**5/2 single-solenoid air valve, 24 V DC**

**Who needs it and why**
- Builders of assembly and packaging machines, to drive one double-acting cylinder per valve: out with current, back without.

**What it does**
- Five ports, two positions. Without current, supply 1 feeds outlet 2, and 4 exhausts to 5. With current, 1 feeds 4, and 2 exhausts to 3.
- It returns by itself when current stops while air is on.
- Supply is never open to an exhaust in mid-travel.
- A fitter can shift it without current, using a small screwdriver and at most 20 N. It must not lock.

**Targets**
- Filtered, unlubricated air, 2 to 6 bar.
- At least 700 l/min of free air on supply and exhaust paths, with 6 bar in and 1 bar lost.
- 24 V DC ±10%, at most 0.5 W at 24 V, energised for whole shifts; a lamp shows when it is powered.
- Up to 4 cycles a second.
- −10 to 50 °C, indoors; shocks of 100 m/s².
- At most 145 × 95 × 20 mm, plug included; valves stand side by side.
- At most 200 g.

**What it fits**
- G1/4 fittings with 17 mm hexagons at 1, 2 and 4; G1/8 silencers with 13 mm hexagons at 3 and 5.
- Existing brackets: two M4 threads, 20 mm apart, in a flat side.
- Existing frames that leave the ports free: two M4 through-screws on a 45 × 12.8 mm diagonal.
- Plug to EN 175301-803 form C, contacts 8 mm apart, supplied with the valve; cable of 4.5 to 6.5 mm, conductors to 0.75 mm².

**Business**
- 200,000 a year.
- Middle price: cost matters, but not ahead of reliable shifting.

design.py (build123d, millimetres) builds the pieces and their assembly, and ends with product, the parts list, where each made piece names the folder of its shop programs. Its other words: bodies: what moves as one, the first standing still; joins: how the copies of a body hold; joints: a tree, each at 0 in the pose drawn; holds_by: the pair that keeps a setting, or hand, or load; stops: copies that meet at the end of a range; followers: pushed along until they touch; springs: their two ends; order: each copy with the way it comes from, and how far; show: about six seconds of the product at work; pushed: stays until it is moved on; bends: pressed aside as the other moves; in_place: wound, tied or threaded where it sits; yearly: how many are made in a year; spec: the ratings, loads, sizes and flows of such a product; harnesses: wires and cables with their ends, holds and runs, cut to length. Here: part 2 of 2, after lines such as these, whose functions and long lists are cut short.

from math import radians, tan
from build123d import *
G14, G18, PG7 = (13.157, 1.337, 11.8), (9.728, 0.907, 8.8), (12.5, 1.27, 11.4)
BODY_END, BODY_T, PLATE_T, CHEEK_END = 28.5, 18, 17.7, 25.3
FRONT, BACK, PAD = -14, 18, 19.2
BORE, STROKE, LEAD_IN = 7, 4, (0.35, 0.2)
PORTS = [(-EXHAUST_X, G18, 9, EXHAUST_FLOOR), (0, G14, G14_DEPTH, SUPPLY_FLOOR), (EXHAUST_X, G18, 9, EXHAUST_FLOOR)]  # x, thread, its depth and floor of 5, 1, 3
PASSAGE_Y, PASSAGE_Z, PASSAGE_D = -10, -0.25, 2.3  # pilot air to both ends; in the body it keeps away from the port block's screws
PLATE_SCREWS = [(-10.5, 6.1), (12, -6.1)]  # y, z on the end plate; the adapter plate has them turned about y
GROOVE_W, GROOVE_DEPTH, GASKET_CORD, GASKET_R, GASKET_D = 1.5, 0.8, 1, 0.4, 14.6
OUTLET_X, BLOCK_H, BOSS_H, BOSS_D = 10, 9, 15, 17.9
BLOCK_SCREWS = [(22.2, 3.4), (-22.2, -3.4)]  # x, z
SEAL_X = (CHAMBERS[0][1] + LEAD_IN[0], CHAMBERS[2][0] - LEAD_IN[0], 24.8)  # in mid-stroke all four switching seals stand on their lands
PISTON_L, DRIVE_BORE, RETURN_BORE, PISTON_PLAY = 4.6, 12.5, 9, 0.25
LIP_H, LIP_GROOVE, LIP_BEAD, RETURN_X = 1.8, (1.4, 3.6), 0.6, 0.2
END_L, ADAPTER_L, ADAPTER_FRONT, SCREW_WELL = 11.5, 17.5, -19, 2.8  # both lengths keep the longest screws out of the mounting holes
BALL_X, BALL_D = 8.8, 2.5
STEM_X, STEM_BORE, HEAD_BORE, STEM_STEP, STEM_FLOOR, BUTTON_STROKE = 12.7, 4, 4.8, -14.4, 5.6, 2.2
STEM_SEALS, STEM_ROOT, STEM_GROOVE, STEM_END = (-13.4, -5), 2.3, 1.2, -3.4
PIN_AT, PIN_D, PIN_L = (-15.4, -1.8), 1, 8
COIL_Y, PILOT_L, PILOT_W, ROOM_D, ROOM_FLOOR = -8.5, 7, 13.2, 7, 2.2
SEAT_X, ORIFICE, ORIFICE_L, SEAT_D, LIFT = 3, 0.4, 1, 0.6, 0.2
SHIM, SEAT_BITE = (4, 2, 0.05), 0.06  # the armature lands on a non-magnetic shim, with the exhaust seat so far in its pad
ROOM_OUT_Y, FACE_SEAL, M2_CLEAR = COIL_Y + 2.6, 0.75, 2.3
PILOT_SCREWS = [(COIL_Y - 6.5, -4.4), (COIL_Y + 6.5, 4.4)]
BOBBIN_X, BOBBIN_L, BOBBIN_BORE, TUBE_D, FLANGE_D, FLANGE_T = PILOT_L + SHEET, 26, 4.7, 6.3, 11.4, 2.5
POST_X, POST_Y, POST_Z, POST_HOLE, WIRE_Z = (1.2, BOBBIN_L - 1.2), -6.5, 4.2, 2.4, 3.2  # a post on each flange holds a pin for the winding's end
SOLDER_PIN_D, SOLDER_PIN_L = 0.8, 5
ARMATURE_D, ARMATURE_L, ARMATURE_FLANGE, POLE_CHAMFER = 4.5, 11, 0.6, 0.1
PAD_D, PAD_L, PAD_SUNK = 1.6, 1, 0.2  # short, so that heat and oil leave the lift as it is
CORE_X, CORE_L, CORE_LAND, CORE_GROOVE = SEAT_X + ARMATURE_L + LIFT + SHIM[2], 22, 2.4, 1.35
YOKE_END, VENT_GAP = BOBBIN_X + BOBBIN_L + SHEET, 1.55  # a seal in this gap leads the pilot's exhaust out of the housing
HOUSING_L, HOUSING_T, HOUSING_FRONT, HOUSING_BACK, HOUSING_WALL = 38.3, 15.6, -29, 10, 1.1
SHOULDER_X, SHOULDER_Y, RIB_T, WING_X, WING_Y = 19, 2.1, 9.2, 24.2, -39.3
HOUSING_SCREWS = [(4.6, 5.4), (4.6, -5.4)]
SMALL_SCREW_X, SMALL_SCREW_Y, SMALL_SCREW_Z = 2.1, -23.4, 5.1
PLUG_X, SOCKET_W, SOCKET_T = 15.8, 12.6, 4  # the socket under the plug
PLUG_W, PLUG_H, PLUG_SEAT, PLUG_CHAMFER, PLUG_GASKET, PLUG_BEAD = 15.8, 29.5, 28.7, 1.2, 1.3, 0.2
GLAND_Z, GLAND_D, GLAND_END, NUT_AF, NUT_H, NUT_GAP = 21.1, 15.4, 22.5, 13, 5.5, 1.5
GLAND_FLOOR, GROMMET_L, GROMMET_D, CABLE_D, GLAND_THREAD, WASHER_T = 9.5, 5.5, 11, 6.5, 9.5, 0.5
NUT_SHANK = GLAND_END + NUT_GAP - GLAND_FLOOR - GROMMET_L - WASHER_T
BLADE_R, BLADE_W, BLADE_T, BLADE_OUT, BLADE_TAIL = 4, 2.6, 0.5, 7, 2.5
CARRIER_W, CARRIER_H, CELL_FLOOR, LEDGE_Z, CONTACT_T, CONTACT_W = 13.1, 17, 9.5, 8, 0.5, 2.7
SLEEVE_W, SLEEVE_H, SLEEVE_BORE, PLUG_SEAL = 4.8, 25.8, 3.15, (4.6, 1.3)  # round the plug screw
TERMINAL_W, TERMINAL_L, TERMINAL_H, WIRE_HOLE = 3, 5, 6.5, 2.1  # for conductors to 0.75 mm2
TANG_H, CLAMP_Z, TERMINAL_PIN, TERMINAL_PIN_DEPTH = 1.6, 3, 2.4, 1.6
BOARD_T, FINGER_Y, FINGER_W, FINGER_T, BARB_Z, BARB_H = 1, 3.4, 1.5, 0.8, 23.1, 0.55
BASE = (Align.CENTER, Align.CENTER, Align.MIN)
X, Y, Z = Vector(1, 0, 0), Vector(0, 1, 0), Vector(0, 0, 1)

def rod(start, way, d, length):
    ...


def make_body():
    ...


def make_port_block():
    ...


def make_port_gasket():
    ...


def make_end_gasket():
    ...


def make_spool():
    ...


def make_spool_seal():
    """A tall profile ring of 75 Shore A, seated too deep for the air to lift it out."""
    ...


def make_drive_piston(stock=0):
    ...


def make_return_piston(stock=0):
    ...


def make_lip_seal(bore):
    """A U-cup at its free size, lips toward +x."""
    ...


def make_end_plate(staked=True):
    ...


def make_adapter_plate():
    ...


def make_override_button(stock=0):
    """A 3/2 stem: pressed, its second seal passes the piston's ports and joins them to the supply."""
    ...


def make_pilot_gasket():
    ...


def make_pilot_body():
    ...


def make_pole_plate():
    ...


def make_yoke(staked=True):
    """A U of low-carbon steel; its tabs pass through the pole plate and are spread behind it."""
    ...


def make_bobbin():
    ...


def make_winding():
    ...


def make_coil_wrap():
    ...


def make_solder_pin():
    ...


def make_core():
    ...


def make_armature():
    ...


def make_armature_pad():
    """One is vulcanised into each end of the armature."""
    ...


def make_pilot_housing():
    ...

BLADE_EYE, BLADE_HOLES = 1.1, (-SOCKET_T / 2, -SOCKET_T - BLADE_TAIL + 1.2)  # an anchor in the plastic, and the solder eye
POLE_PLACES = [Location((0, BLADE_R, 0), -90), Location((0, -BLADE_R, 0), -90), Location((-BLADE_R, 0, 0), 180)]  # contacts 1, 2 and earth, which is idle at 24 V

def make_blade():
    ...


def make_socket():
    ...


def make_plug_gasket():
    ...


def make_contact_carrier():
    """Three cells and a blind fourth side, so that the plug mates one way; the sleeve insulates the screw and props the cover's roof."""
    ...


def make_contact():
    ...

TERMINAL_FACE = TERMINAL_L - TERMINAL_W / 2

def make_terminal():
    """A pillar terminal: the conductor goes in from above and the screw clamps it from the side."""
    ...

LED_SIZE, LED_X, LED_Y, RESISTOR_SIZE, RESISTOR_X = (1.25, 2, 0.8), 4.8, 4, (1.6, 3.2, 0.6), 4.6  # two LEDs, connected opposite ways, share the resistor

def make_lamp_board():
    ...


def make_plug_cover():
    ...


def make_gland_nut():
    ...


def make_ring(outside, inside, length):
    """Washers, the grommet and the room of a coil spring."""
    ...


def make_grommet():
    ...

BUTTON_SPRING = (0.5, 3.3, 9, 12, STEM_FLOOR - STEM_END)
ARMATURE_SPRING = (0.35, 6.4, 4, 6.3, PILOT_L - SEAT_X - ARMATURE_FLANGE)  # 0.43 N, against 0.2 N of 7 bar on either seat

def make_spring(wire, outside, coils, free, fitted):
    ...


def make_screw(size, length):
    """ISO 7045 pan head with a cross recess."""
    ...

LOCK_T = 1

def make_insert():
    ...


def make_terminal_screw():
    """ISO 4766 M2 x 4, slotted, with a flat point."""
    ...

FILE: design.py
def make_lock_washer():
    """DIN 7980 for M3, pressed flat."""
    with BuildPart() as washer:
        add(make_ring(5.6, 3.1, LOCK_T))
        with Locations(Location((2.8, 0, LOCK_T / 2), (30, 0, 0))):
            Box(3, 0.2, 4 * LOCK_T, mode=Mode.SUBTRACT)
    return washer.part


def make_o_ring(bore, cord):
    with BuildPart() as ring:
        Torus((bore + cord) / 2, cord / 2)
    return ring.part


# ---------------------------------------------------------------- assembly
VALVE = Pos(0, 0, BODY_T / 2)
END = VALVE * Pos(BODY_END, 0, 0)
ADAPTER = VALVE * Rot(0, 180, 0) * Pos(BODY_END, 0, 0)
PILOT = ADAPTER * Pos(ADAPTER_L, 0, 0)
COIL = PILOT * Pos(0, COIL_Y, 0)
STEM = ADAPTER * Pos(STEM_X, 0, 0) * Rot(0, 0, 90)
BLOCK = VALVE * Pos(0, FRONT, 0) * Rot(90, 0, 0)
SOCKET = VALVE * Pos(-BODY_END - ADAPTER_L - PLUG_X, HOUSING_FRONT, 0) * Rot(90, 0, 0)
PLUG = SOCKET * Pos(0, 0, PLUG_GASKET)
GLAND = PLUG * Pos(0, 0, GLAND_Z) * Rot(0, -90, 0)
ALONG_X = Rot(0, 90, 0)

if __name__ == "__main__":
    end_gasket, blade, contact, lock_washer = make_end_gasket(), make_blade(), make_contact(), make_lock_washer()
    spool_seal, terminal, solder_pin = make_spool_seal(), make_terminal(), make_solder_pin()
    assembly = Compound(children=[
        VALVE * make_body(),  # Body-1
        VALVE * Pos(-STROKE / 2, 0, 0) * make_spool(),  # Spool-1
        *[VALVE * Pos(side * x - STROKE / 2, 0, 0) * spool_seal for x in SEAL_X for side in (1, -1)],  # Spool seal
        ADAPTER * Pos(STROKE, 0, 0) * make_drive_piston(),  # Drive piston-1
        ADAPTER * Pos(STROKE + LIP_GROOVE[0], 0, 0) * make_lip_seal(DRIVE_BORE),  # Drive piston seal-1
        END * Pos(RETURN_X, 0, 0) * make_return_piston(),  # Return piston-1
        END * Pos(RETURN_X + LIP_GROOVE[0], 0, 0) * make_lip_seal(RETURN_BORE),  # Return piston seal-1
        *[place * Pos(-GROOVE_DEPTH, 0, 0) * end_gasket for place in (END, ADAPTER)],  # End gasket
        END * make_end_plate(),  # End plate-1
        END * Pos(BALL_X, FRONT + BALL_D / 2, 0) * Sphere(BALL_D / 2),  # Ball plug-1
        *[END * Pos(END_L - SCREW_WELL, y, z) * ALONG_X * make_screw(3, 12) for y, z in PLATE_SCREWS],  # End plate screw
        ADAPTER * make_adapter_plate(),  # Adapter plate-1
        *[PILOT * Pos(-SCREW_WELL, y, z) * ALONG_X * make_screw(3, 18) for y, z in PLATE_SCREWS],  # Adapter screw
        STEM * make_override_button(),  # Override button-1
        *[STEM * Pos(y, 0, 0) * ALONG_X * make_o_ring(2.2, 1) for y in STEM_SEALS],  # Override seal
        STEM * Pos(STEM_END, 0, 0) * ALONG_X * make_spring(*BUTTON_SPRING),  # Override spring-1
        PILOT * Pos(-PIN_L, *PIN_AT) * ALONG_X * rod((0, 0, 0), Z, PIN_D, PIN_L),  # Override pin-1
        BLOCK * make_port_block(),  # Port block-1
        BLOCK * Pos(0, 0, GROOVE_DEPTH - GASKET_CORD) * make_port_gasket(),  # Port gasket-1
        *[BLOCK * Pos(x, y, BLOCK_H) * lock_washer for x, y in BLOCK_SCREWS],  # Lock washer
        *[BLOCK * Pos(x, y, BLOCK_H + LOCK_T) * make_screw(3, 16) for x, y in BLOCK_SCREWS],  # Port block screw
        PILOT * Pos(FACE_SEAL - GASKET_CORD, 0, 0) * make_pilot_gasket(),  # Pilot gasket-1
        PILOT * make_pilot_body(),  # Pilot body-1
        *[COIL * Pos(x, 0, 0) * ALONG_X * make_o_ring(7.2, 1) for x in (PILOT_L - FACE_SEAL / 2, BOBBIN_X + FACE_SEAL / 2)],  # Pole seal
        COIL * Pos(PILOT_L, 0, 0) * make_pole_plate(),  # Pole plate-1
        COIL * Pos(BOBBIN_X, 0, 0) * make_bobbin(),  # Bobbin-1
        *[COIL * Pos(BOBBIN_X + x, POST_Y + POST_HOLE, POST_Z) * Rot(90, 0, 0) * solder_pin for x in POST_X],  # Coil pin
        COIL * Pos(BOBBIN_X + FLANGE_T, 0, 0) * make_winding(),  # Winding-1
        COIL * Pos(BOBBIN_X + FLANGE_T, 0, 0) * ALONG_X * make_coil_wrap(),  # Coil wrap-1
        COIL * Pos(CORE_X, 0, 0) * make_core(),  # Core-1
        COIL * Pos(BOBBIN_X + BOBBIN_L - CORE_GROOVE / 2, 0, 0) * ALONG_X * make_o_ring(4.5, 1),  # Core seal-1
        COIL * Pos(BOBBIN_X, 0, 0) * make_yoke(),  # Yoke-1
        COIL * Pos(YOKE_END + VENT_GAP / 2, 0, 0) * ALONG_X * make_o_ring(5.3, 2),  # Vent seal-1
        COIL * Pos(CORE_X - SHIM[2], 0, 0) * ALONG_X * make_ring(*SHIM),  # Shim washer-1
        COIL * Pos(SEAT_X, 0, 0) * make_armature(),  # Armature-1
        *[COIL * Pos(SEAT_X + x, 0, 0) * make_armature_pad() for x in (0, ARMATURE_L - PAD_SUNK - PAD_L)],  # Armature pad
        COIL * Pos(SEAT_X + ARMATURE_FLANGE, 0, 0) * ALONG_X * make_spring(*ARMATURE_SPRING),  # Armature spring-1
        *[PILOT * Pos(BOBBIN_X, y, z) * ALONG_X * make_screw(2, 12) for y, z in PILOT_SCREWS],  # Pilot screw
        PILOT * make_pilot_housing(),  # Pilot housing-1
        *[PILOT * Pos(SHOULDER_X, y, z) * ALONG_X * make_screw(2, 25) for y, z in HOUSING_SCREWS],  # Housing screw
        *[PILOT * Pos(SMALL_SCREW_X, SMALL_SCREW_Y, z) * Rot(90, 0, 0) * make_screw(1.6, 5) for z in (SMALL_SCREW_Z, -SMALL_SCREW_Z)],  # Small screw
        SOCKET * make_socket(),  # Socket-1
        *[SOCKET * place * blade for place in POLE_PLACES],  # Blade
        SOCKET * make_insert(),  # Insert-1
        SOCKET * make_plug_gasket(),  # Plug gasket-1
        PLUG * make_contact_carrier(),  # Contact carrier-1
        *[PLUG * place * contact for place in POLE_PLACES],  # Contact
        *[PLUG * place * Pos(0, 0, CELL_FLOOR) * terminal for place in POLE_PLACES],  # Terminal
        *[PLUG * place * Pos(0, TERMINAL_FACE + 1.6, CELL_FLOOR + CLAMP_Z) * Rot(-90, 0, 0) * make_terminal_screw() for place in POLE_PLACES],  # Terminal screw
        *[PLUG * place * Pos(0, TERMINAL_PIN, CELL_FLOOR + TERMINAL_H - TERMINAL_PIN_DEPTH) * solder_pin for place in POLE_PLACES[:2]],  # Board pin
        PLUG * Pos(0, 0, CARRIER_H) * make_lamp_board(),  # Lamp board-1
        *[PLUG * Pos(LED_X, y, CARRIER_H + BOARD_T) * Box(*LED_SIZE, align=BASE) for y in (LED_Y, -LED_Y)],  # Lamp LED
        PLUG * Pos(RESISTOR_X, 0, CARRIER_H + BOARD_T) * Box(*RESISTOR_SIZE, align=BASE),  # Lamp resistor-1
        PLUG * make_plug_cover(),  # Plug cover-1
        PLUG * Pos(0, 0, PLUG_SEAT - PLUG_SEAL[1] / 2) * make_o_ring(2.8, 1),  # Plug screw seal-1
        PLUG * Pos(0, 0, PLUG_SEAT) * make_ring(7, 3.2, WASHER_T),  # Plug washer-1
        PLUG * Pos(0, 0, PLUG_SEAT + WASHER_T) * lock_washer,  # Lock washer-3
        PLUG * Pos(0, 0, PLUG_SEAT + WASHER_T + LOCK_T) * make_screw(3, 35),  # Plug screw-1
        GLAND * Pos(0, 0, GLAND_FLOOR) * make_grommet(),  # Grommet-1
        GLAND * Pos(0, 0, GLAND_FLOOR + GROMMET_L) * make_ring(GROMMET_D, CABLE_D + 1, WASHER_T),  # Gland washer-1
        GLAND * Pos(0, 0, GLAND_END + NUT_GAP) * Rot(0, 0, 15) * make_gland_nut(),  # Gland nut-1
    ])


WHITE, GREY, BLACK = "#dcdad0 plastic", "#a3a394 plastic", "black rubber"


def made(name, material, finish, **more):
    return name, {"folder": name.lower().replace(" ", "_"), "material": material, "finish": finish, **more}


def bought(name, sold_as, finish="nickel", **more):
    return name, {"bought": sold_as, "finish": finish, **more}


def at(place, x=0, y=0, z=0):
    return [round(v, 3) for v in (place * Pos(x, y, z)).position]


def copies(name, count):
    return [f"{name}-{n + 1}" for n in range(count)]


def put(names, way=None, travel=0):
    return {"put": [names] if isinstance(names, str) else names} | ({"from": list(way), "travel": travel} if way else {})


def pg7(male, start, end):
    return [{"male": male, "d": PG7[0], "pitch": PG7[1], "from": start, "to": end}]


def coil_end(name, net, n, inward):
    """The winding's own wire, led through a flange's slot, wrapped round the pin and soldered."""
    x = BOBBIN_X + POST_X[n - 1]
    ends = {"coil": {"on": "Winding-1", "by": "lead", "at": at(COIL, x + inward, -4, WIRE_Z), "out": [0, -1, 0]},
            "pin": {"on": f"Coil pin-{n}", "by": "solder", "at": at(COIL, x + inward * SOLDER_PIN_D / 2, POST_Y - 1.4, POST_Z), "out": [-inward, 1, 1]}}
    return {"name": name, "after": "Winding-1", "ends": ends, "runs": [["coil", 4, "pin"]], "wires": [[net, "pin.1", "coil.1", "AWG42 orange", 0.017]]}


def lead(name, net, n, colour, way):
    """From a pin's tip to the eye of its blade, long enough to be soldered outside the housing."""
    ends = {"pin": {"on": f"Coil pin-{n}", "by": "solder", "at": at(COIL, BOBBIN_X + POST_X[n - 1], PIN_TIP, POST_Z), "out": [0, -1, 2]},
            "blade": {"on": f"Blade-{n}", "by": "solder", "at": at(SOCKET * POLE_PLACES[n - 1], 0, -BLADE_W / 2, BLADE_HOLES[1]), "out": [-1, 1, 0]}}
    return {"name": name, "after": "Pilot housing-1", "ends": ends, "runs": [["pin", *way, "blade"]], "wires": [[net, "blade.1", "pin.1", f"AWG30 {colour}", 0.017]]}


def flow(inlet, outlet, opens, shuts):
    return {"of": "air", "bar": 7, "in": MOUTH[inlet], "out": MOUTH[outlet], "open": dict.fromkeys(TRAIN, opens), "shut": dict.fromkeys(TRAIN, shuts),
            "bore": 5}


TRAIN, GLAND_TURN = ("drive", "spool", "return"), 360 * NUT_GAP / PG7[1]
MOUTH = {n: at(VALVE, x, PAD - 2) for n, (x, *_) in zip((5, 1, 3), PORTS)} | {4: at(BLOCK, -OUTLET_X, 0, BOSS_H - 2), 2: at(BLOCK, OUTLET_X, 0, BOSS_H - 2)}
PIN_TIP = POST_Y + POST_HOLE - SOLDER_PIN_L

product = {
    "name": "5/2 single solenoid valve",
    "yearly": 200000,
    "pieces": dict([
        made("Body", "aluminium A380", "#d6d3c6 paint"),
        made("Port block", "aluminium A380", "#d6d3c6 paint"),
        made("Port gasket", "rubber NBR", BLACK),
        made("End gasket", "rubber NBR", BLACK),
        made("Spool", "aluminium 6061-T6", "aluminium"),  # hard anodised
        made("Spool seal", "rubber HNBR", BLACK),
        made("Drive piston", "acetal (POM)", "white plastic"),
        made("Return piston", "acetal (POM)", "white plastic"),
        made("End plate", "PBT-GF30", WHITE, set=True),
        made("Adapter plate", "PBT-GF30", WHITE),
        made("Override button", "acetal (POM)", "#5b9bd8 plastic"),
        made("Override spring", "stainless steel 304", "stainless steel"),
        made("Pilot gasket", "rubber NBR", BLACK),
        made("Pilot body", "PBT-GF30", GREY),
        made("Pole plate", "steel DC01", "nickel"),
        made("Yoke", "steel DC01", "nickel", set=True),
        made("Bobbin", "PA6-GF30", "black plastic"),
        made("Winding", "copper winding", "copper"),
        made("Coil pin", "brass C260", "tin", folder="solder_pin"),
        made("Core", "stainless steel 430", "stainless steel"),
        made("Armature", "stainless steel 430", "stainless steel"),
        made("Armature pad", "rubber NBR", BLACK),
        made("Armature spring", "stainless steel 304", "stainless steel"),
        made("Pilot housing", "PBT-GF30", GREY),
        made("Socket", "PBT-GF30", GREY),
        made("Blade", "brass C260", "tin"),
        made("Plug gasket", "rubber NBR", BLACK),
        made("Contact carrier", "PA6-GF30", "#77776c plastic"),
        made("Contact", "brass C260", "tin"),
        made("Terminal", "brass C360", "tin"),
        made("Board pin", "brass C260", "tin", folder="solder_pin"),
        made("Lamp board", "FR4", "#c9b48a plastic"),
        made("Plug cover", "PA6", "#8c8b76 frosted clear", threads=pg7(False, [-GLAND_END, 0, GLAND_Z], [GLAND_THREAD - GLAND_END, 0, GLAND_Z])),  # natural, unfilled
        made("Grommet", "rubber NBR", "#a8a8a0 rubber"),
        made("Gland washer", "steel DC01", "zinc steel"),
        made("Gland nut", "PA6", "#9c9a9c plastic", threads=pg7(True, [0, 0, 0], [0, 0, -NUT_SHANK])),
        bought("Override seal", "ORING 2.2x1", BLACK, material="rubber NBR"),
        bought("Pole seal", "ORING 7.2x1", BLACK, material="rubber NBR"),
        bought("Core seal", "ORING 4.5x1", BLACK, material="rubber NBR"),
        bought("Vent seal", "ORING 5.3x2", BLACK, material="rubber NBR"),
        bought("Plug screw seal", "ORING 2.8x1", BLACK, material="rubber NBR"),
        bought("Shim washer", "precision shim washer 2 x 4 x 0.05, stainless 316", "stainless steel", material="stainless steel 316", grams=0.004),
        bought("Coil wrap", "self-adhesive polyester coil tape, 21 x 0.05, four turns", "yellow plastic", material="PET", grams=0.2, flexible=True),
        bought("Drive piston seal", "pneumatic lip seal 12.5 x 8.9 x 2, NBR", BLACK, material="rubber NBR", grams=0.1),
        bought("Return piston seal", "pneumatic lip seal 9 x 5.4 x 2, NBR", BLACK, material="rubber NBR", grams=0.1),
        bought("Ball plug", "BALL 2.5", "stainless steel"),
        bought("Override pin", "ISO2338 1x8", "stainless steel"),
        bought("End plate screw", "ISO7045 M3x12"),
        bought("Adapter screw", "ISO7045 M3x18"),
        bought("Port block screw", "ISO7045 M3x16"),
        bought("Pilot screw", "ISO7045 M2x12"),
        bought("Housing screw", "pan head screw M2 x 25, cross recess, JIS B 1111", material="steel", grams=0.6,
               threads=[{"male": True, "d": 2, "pitch": 0.4, "from": [0, 0, 0], "to": [0, 0, -25]}]),
        bought("Small screw", "ISO7045 M1.6x5"),
        bought("Terminal screw", "slotted set screw M2 x 4, flat point, ISO 4766", material="steel", grams=0.07,
               threads=[{"male": True, "d": 2, "pitch": 0.4, "from": [0, 0, 0], "to": [0, 0, -4]}]),
        bought("Plug screw", "ISO7045 M3x35"),
        bought("Plug washer", "ISO7089 M3"),
        bought("Lock washer", "spring lock washer M3, DIN 7980, square section, 3.1 x 5.6 x 1", material="zinc steel", grams=0.1),
        bought("Insert", "INSERT M3x4", "brass"),
        bought("Lamp LED", "red chip LED, size 0805, 2 V, 20 mA", "#d8432f plastic", material="FR4", grams=0.005),
        bought("Lamp resistor", "chip resistor 9.1 kohm, size 1206, 0.25 W, 200 V", "black plastic", material="alumina", grams=0.01),
    ]),
    "bodies": {
        "frame": ["Body-1"],
        "drive piston": ["Drive piston-1", "Drive piston seal-1"],
        "spool": ["Spool-1", *copies("Spool seal", 6)],
        "return piston": ["Return piston-1", "Return piston seal-1"],
        "armature": ["Armature-1", *copies("Armature pad", 2)],
        "button": ["Override button-1", *copies("Override seal", 2)],
        "gland nut": ["Gland nut-1"],
        "gland washer": ["Gland washer-1"],
    },
    "joins": [
        ["Ball plug-1", "End plate-1", "press"],
        ["End plate-1", "Ball plug-1", "stake"],
        *[[name, "Armature-1", "overmould"] for name in copies("Armature pad", 2)],
        *[["Bobbin-1", name, "overmould"] for name in copies("Coil pin", 2)],
        ["Winding-1", "Bobbin-1", "linked"],
        ["Coil wrap-1", "Winding-1", "glue"],  # self-adhesive tape
        ["Core-1", "Yoke-1", "press"],
        ["Pilot body-1", "Pole plate-1", "press"],
        ["Yoke-1", "Pole plate-1", "stake"],
        *[["Socket-1", name, "overmould"] for name in copies("Blade", 3)],
        ["Insert-1", "Socket-1", "press"],  # knurled and pressed in hot
        ["Socket-1", "Pilot housing-1", "weld"],  # ultrasonic; the rib that melts is not drawn
        *[[name, "Contact carrier-1", "press"] for name in copies("Contact", 3)],  # their barbs also catch under ledges
        ["Contact carrier-1", "Plug cover-1", "snap"],
        *[[f"Contact-{n}", f"Terminal-{n}", "solder"] for n in (1, 2, 3)],
        *[[f"Board pin-{n}", name, "solder"] for n in (1, 2) for name in (f"Terminal-{n}", "Lamp board-1")],
        *[[name, "Lamp board-1", "solder"] for name in (*copies("Lamp LED", 2), "Lamp resistor-1")],
    ],
    "joints": [
        *[{"name": name, "type": "slide", "on": "frame", "moves": body, "at": at(VALVE, x), "axis": [1, 0, 0], "range": [0, STROKE], "holds_by": "load"}
          for name, body, x in (("drive", "drive piston", -BODY_END - STROKE), ("spool", "spool", 0), ("return", "return piston", BODY_END))],
        {"name": "armature", "type": "slide", "on": "frame", "moves": "armature", "at": at(COIL, BOBBIN_X), "axis": [-1, 0, 0], "range": [0, LIFT]},
        {"name": "override", "type": "slide", "on": "frame", "moves": "button", "at": at(STEM, PASSAGE_Y), "axis": [0, 1, 0], "range": [0, BUTTON_STROKE]},
        {"name": "gland", "type": "screw", "on": "frame", "moves": "gland nut", "at": at(GLAND, z=GLAND_END), "axis": [1, 0, 0], "pitch": PG7[1], "range": [0, GLAND_TURN]},
        {"name": "washer", "type": "slide", "on": "frame", "moves": "gland washer", "at": at(GLAND, z=GLAND_FLOOR + GROMMET_L), "axis": [1, 0, 0], "range": [0, NUT_GAP]},
    ],
    "stops": [
        {"joint": "drive", "at": 0, "between": ["Drive piston-1", "Adapter plate-1"]},
        {"joint": "drive", "at": STROKE, "between": ["Drive piston-1", "Body-1"]},
        {"joint": "armature", "at": 0, "between": ["Armature pad-1", "Pilot body-1"]},
        {"joint": "armature", "at": LIFT, "between": ["Armature-1", "Shim washer-1"]},
        {"joint": "override", "at": 0, "between": ["Override button-1", "Override pin-1"]},
        {"joint": "override", "at": BUTTON_STROKE, "between": ["Override button-1", "Override pin-1"]},
        {"joint": "gland", "at": GLAND_TURN, "between": ["Gland nut-1", "Plug cover-1"]},
    ],
    "followers": [  # supply air on the return piston keeps the spool against the drive piston
        {"joint": "spool", "between": ["Spool-1", "Drive piston-1"], "toward": -1},
        {"joint": "return", "between": ["Return piston-1", "Spool-1"], "toward": -1},
        {"joint": "washer", "between": ["Gland washer-1", "Gland nut-1"], "pushed": True},  # the grommet pushes it back
    ],
    "bends": [["Grommet-1", "Gland washer-1"]],  # squeezed, it closes on a cable of 4.5 to 6.5
    "springs": [
        {"copy": "Armature spring-1", "from": ["frame", at(COIL, PILOT_L)], "to": ["armature", at(COIL, SEAT_X + ARMATURE_FLANGE)]},
        {"copy": "Override spring-1", "from": ["frame", at(STEM, STEM_FLOOR)], "to": ["button", at(STEM, STEM_END)]},
    ],
    "harnesses": [  # the user brings the supply cable through the gland to the terminals
        coil_end("Coil start", "+24V", 1, 1), coil_end("Coil finish", "0V", 2, -1),
        lead("Plus lead", "+24V", 1, "red", [42, at(PILOT, 14, -18.5, 2), at(PILOT, 26, -17.5, -1), at(PILOT, 27, -20, -4.5)]),
        lead("Minus lead", "0V", 2, "black", [36, at(PILOT, 34, -20, 0), at(PILOT, 31, -20.5, -3), at(PILOT, 26, -20.5, 3)]),
    ],
    "order": [
        put("Body-1"),
        {"group": "spool", "steps": [put("Spool-1"), {"put": copies("Spool seal", 6), "in_place": "opened"}]},
        put("@spool", -X, 60),
        put("End gasket-1", X, 10),
        put("End gasket-2", -X, 10),
        {"group": "return piston", "steps": [put("Return piston-1"), {"put": ["Return piston seal-1"], "in_place": "opened"}]},
        {"group": "end plate", "steps": [put("End plate-1"), put("Ball plug-1", -Y, 6), put("@return piston", -X, 12)]},
        put("@end plate", X, 15),
        put(copies("End plate screw", 2), X, 18),
        {"group": "drive piston", "steps": [put("Drive piston-1"), {"put": ["Drive piston seal-1"], "in_place": "opened"}]},
        {"group": "button", "steps": [put("Override button-1"), {"put": copies("Override seal", 2), "in_place": "opened"}]},
        {"group": "adapter", "steps": [put("Adapter plate-1"), put("Override spring-1", -Y, 28), put("@button", -Y, 22),
                                       put("Override pin-1", -X, 12), put("@drive piston", X, 12)]},
        put("@adapter", -X, 15),
        put(copies("Adapter screw", 2), -X, 24),
        {"group": "port block", "steps": [put("Port block-1"), put("Port gasket-1", Y, 10)]},
        put("@port block", -Y, 15),
        put(copies("Lock washer", 2), -Y, 12),
        put(copies("Port block screw", 2), -Y, 25),
        {"group": "armature", "steps": [put("Armature-1"), put("Armature pad-1", X, 5), put("Armature pad-2", -X, 5),  # the pads are moulded in place
                                        put("Armature spring-1", -X, 15)]},
        {"group": "pilot body", "steps": [put("Pilot body-1"), put("Pole seal-1", -X, 5), put("Pilot gasket-1", X, 5)]},
        {"group": "pilot", "steps": [put(copies("Coil pin", 2)), put("Bobbin-1", Y, 5),  # moulded in place
                                     {"put": ["Winding-1"], "in_place": "wound"}, {"put": ["Coil wrap-1"], "in_place": "wound"},
                                     put("Pole seal-2", X, 5), put("Pole plate-1", X, 5), put("Core seal-1", -X, 5), put("Yoke-1", -X, 32),
                                     put("@armature", X, 14), put("@pilot body", X, 10), put("Shim washer-1", -X, 26),
                                     put("Core-1", -X, 26)]},  # the press gauges the depth to the seated armature and stops the core one lift short of it
        put("@pilot", -X, 15),
        put(copies("Pilot screw", 2), -X, 42),
        put("Vent seal-1", -X, 5),
        {"group": "socket", "steps": [put(copies("Blade", 3)), put("Socket-1", -Y, 15), put("Insert-1", -Y, 15)]},  # the socket is moulded in place
        put("Pilot housing-1", -X, 38),
        put("@socket", -Y, 20),  # soldered to the leads outside the housing's window, then welded in
        put(copies("Housing screw", 2), -X, 48),
        put(copies("Small screw", 2), -Y, 15),
        put("Plug gasket-1", -Y, 15),
        *[{"group": f"pole {n}", "steps": [put(f"Terminal-{n}"), put(f"Contact-{n}", Y, 4), *([put(f"Board pin-{n}", -Y, 4)] if n < 3 else []), put(f"Terminal screw-{n}", way, 6)]}
          for n, way in ((1, X), (2, X), (3, -Z))],
        {"group": "lamp", "steps": [put("Lamp board-1"), put([*copies("Lamp LED", 2), "Lamp resistor-1"], -Y, 5)]},
        {"group": "terminals", "steps": [put("Contact carrier-1"), *[put(f"@pole {n}", -Y, 28) for n in (1, 2, 3)], put("@lamp", -Y, 12)]},
        {"group": "plug", "steps": [put("Plug cover-1"), put("Grommet-1", -X, 16), put("Gland washer-1", -X, 12), put("Gland nut-1", -X, 12), put("@terminals", Y, 30)]},
        put("@plug", -Y, 15),
        put("Plug screw seal-1", -Y, 5),
        put("Plug washer-1", -Y, 5),
        put("Lock washer-3", -Y, 5),
        put("Plug screw-1", -Y, 40),
    ],
    "show": [
        {"light": True, "seconds": 0.4}, {"move": {"armature": LIFT}, "seconds": 0.3}, {"move": {"drive": STROKE}, "seconds": 0.9},
        {"light": False, "seconds": 0.4}, {"move": {"armature": 0}, "seconds": 0.3}, {"move": {"drive": 0}, "seconds": 0.9},
        {"move": {"override": BUTTON_STROKE}, "seconds": 0.7}, {"move": {"drive": STROKE}, "seconds": 0.7},
        {"move": {"override": 0}, "seconds": 0.7}, {"move": {"drive": 0}, "seconds": 0.7},
    ],
    "spec": {
        "volts": 24, "watts": 0.45, "celsius": [-10, 50], "size": [131, 82, 18],
        "mates": [*[["Port block-1", "G1/4 port", at(BLOCK, x, 0, BOSS_H), [0, -1, 0]] for x in (-OUTLET_X, OUTLET_X)],
                  *[["Body-1", "G1/4 port" if thread == G14 else "G1/8 port", at(VALVE, x, PAD), [0, 1, 0]] for x, thread, *_ in PORTS]],
        "flows": [flow(1, 2, 0, STROKE), flow(4, 5, 0, STROKE), flow(1, 4, STROKE, 0), flow(2, 3, STROKE, 0)],
        "loads": [{"in": "Body-1", "bar": 7}, {"in": "Port block-1", "bar": 7}, {"in": "Adapter plate-1", "bar": 7}, {"in": "End plate-1", "bar": 7},
                  {"joint": "override", "newtons": 25}],
    },
}
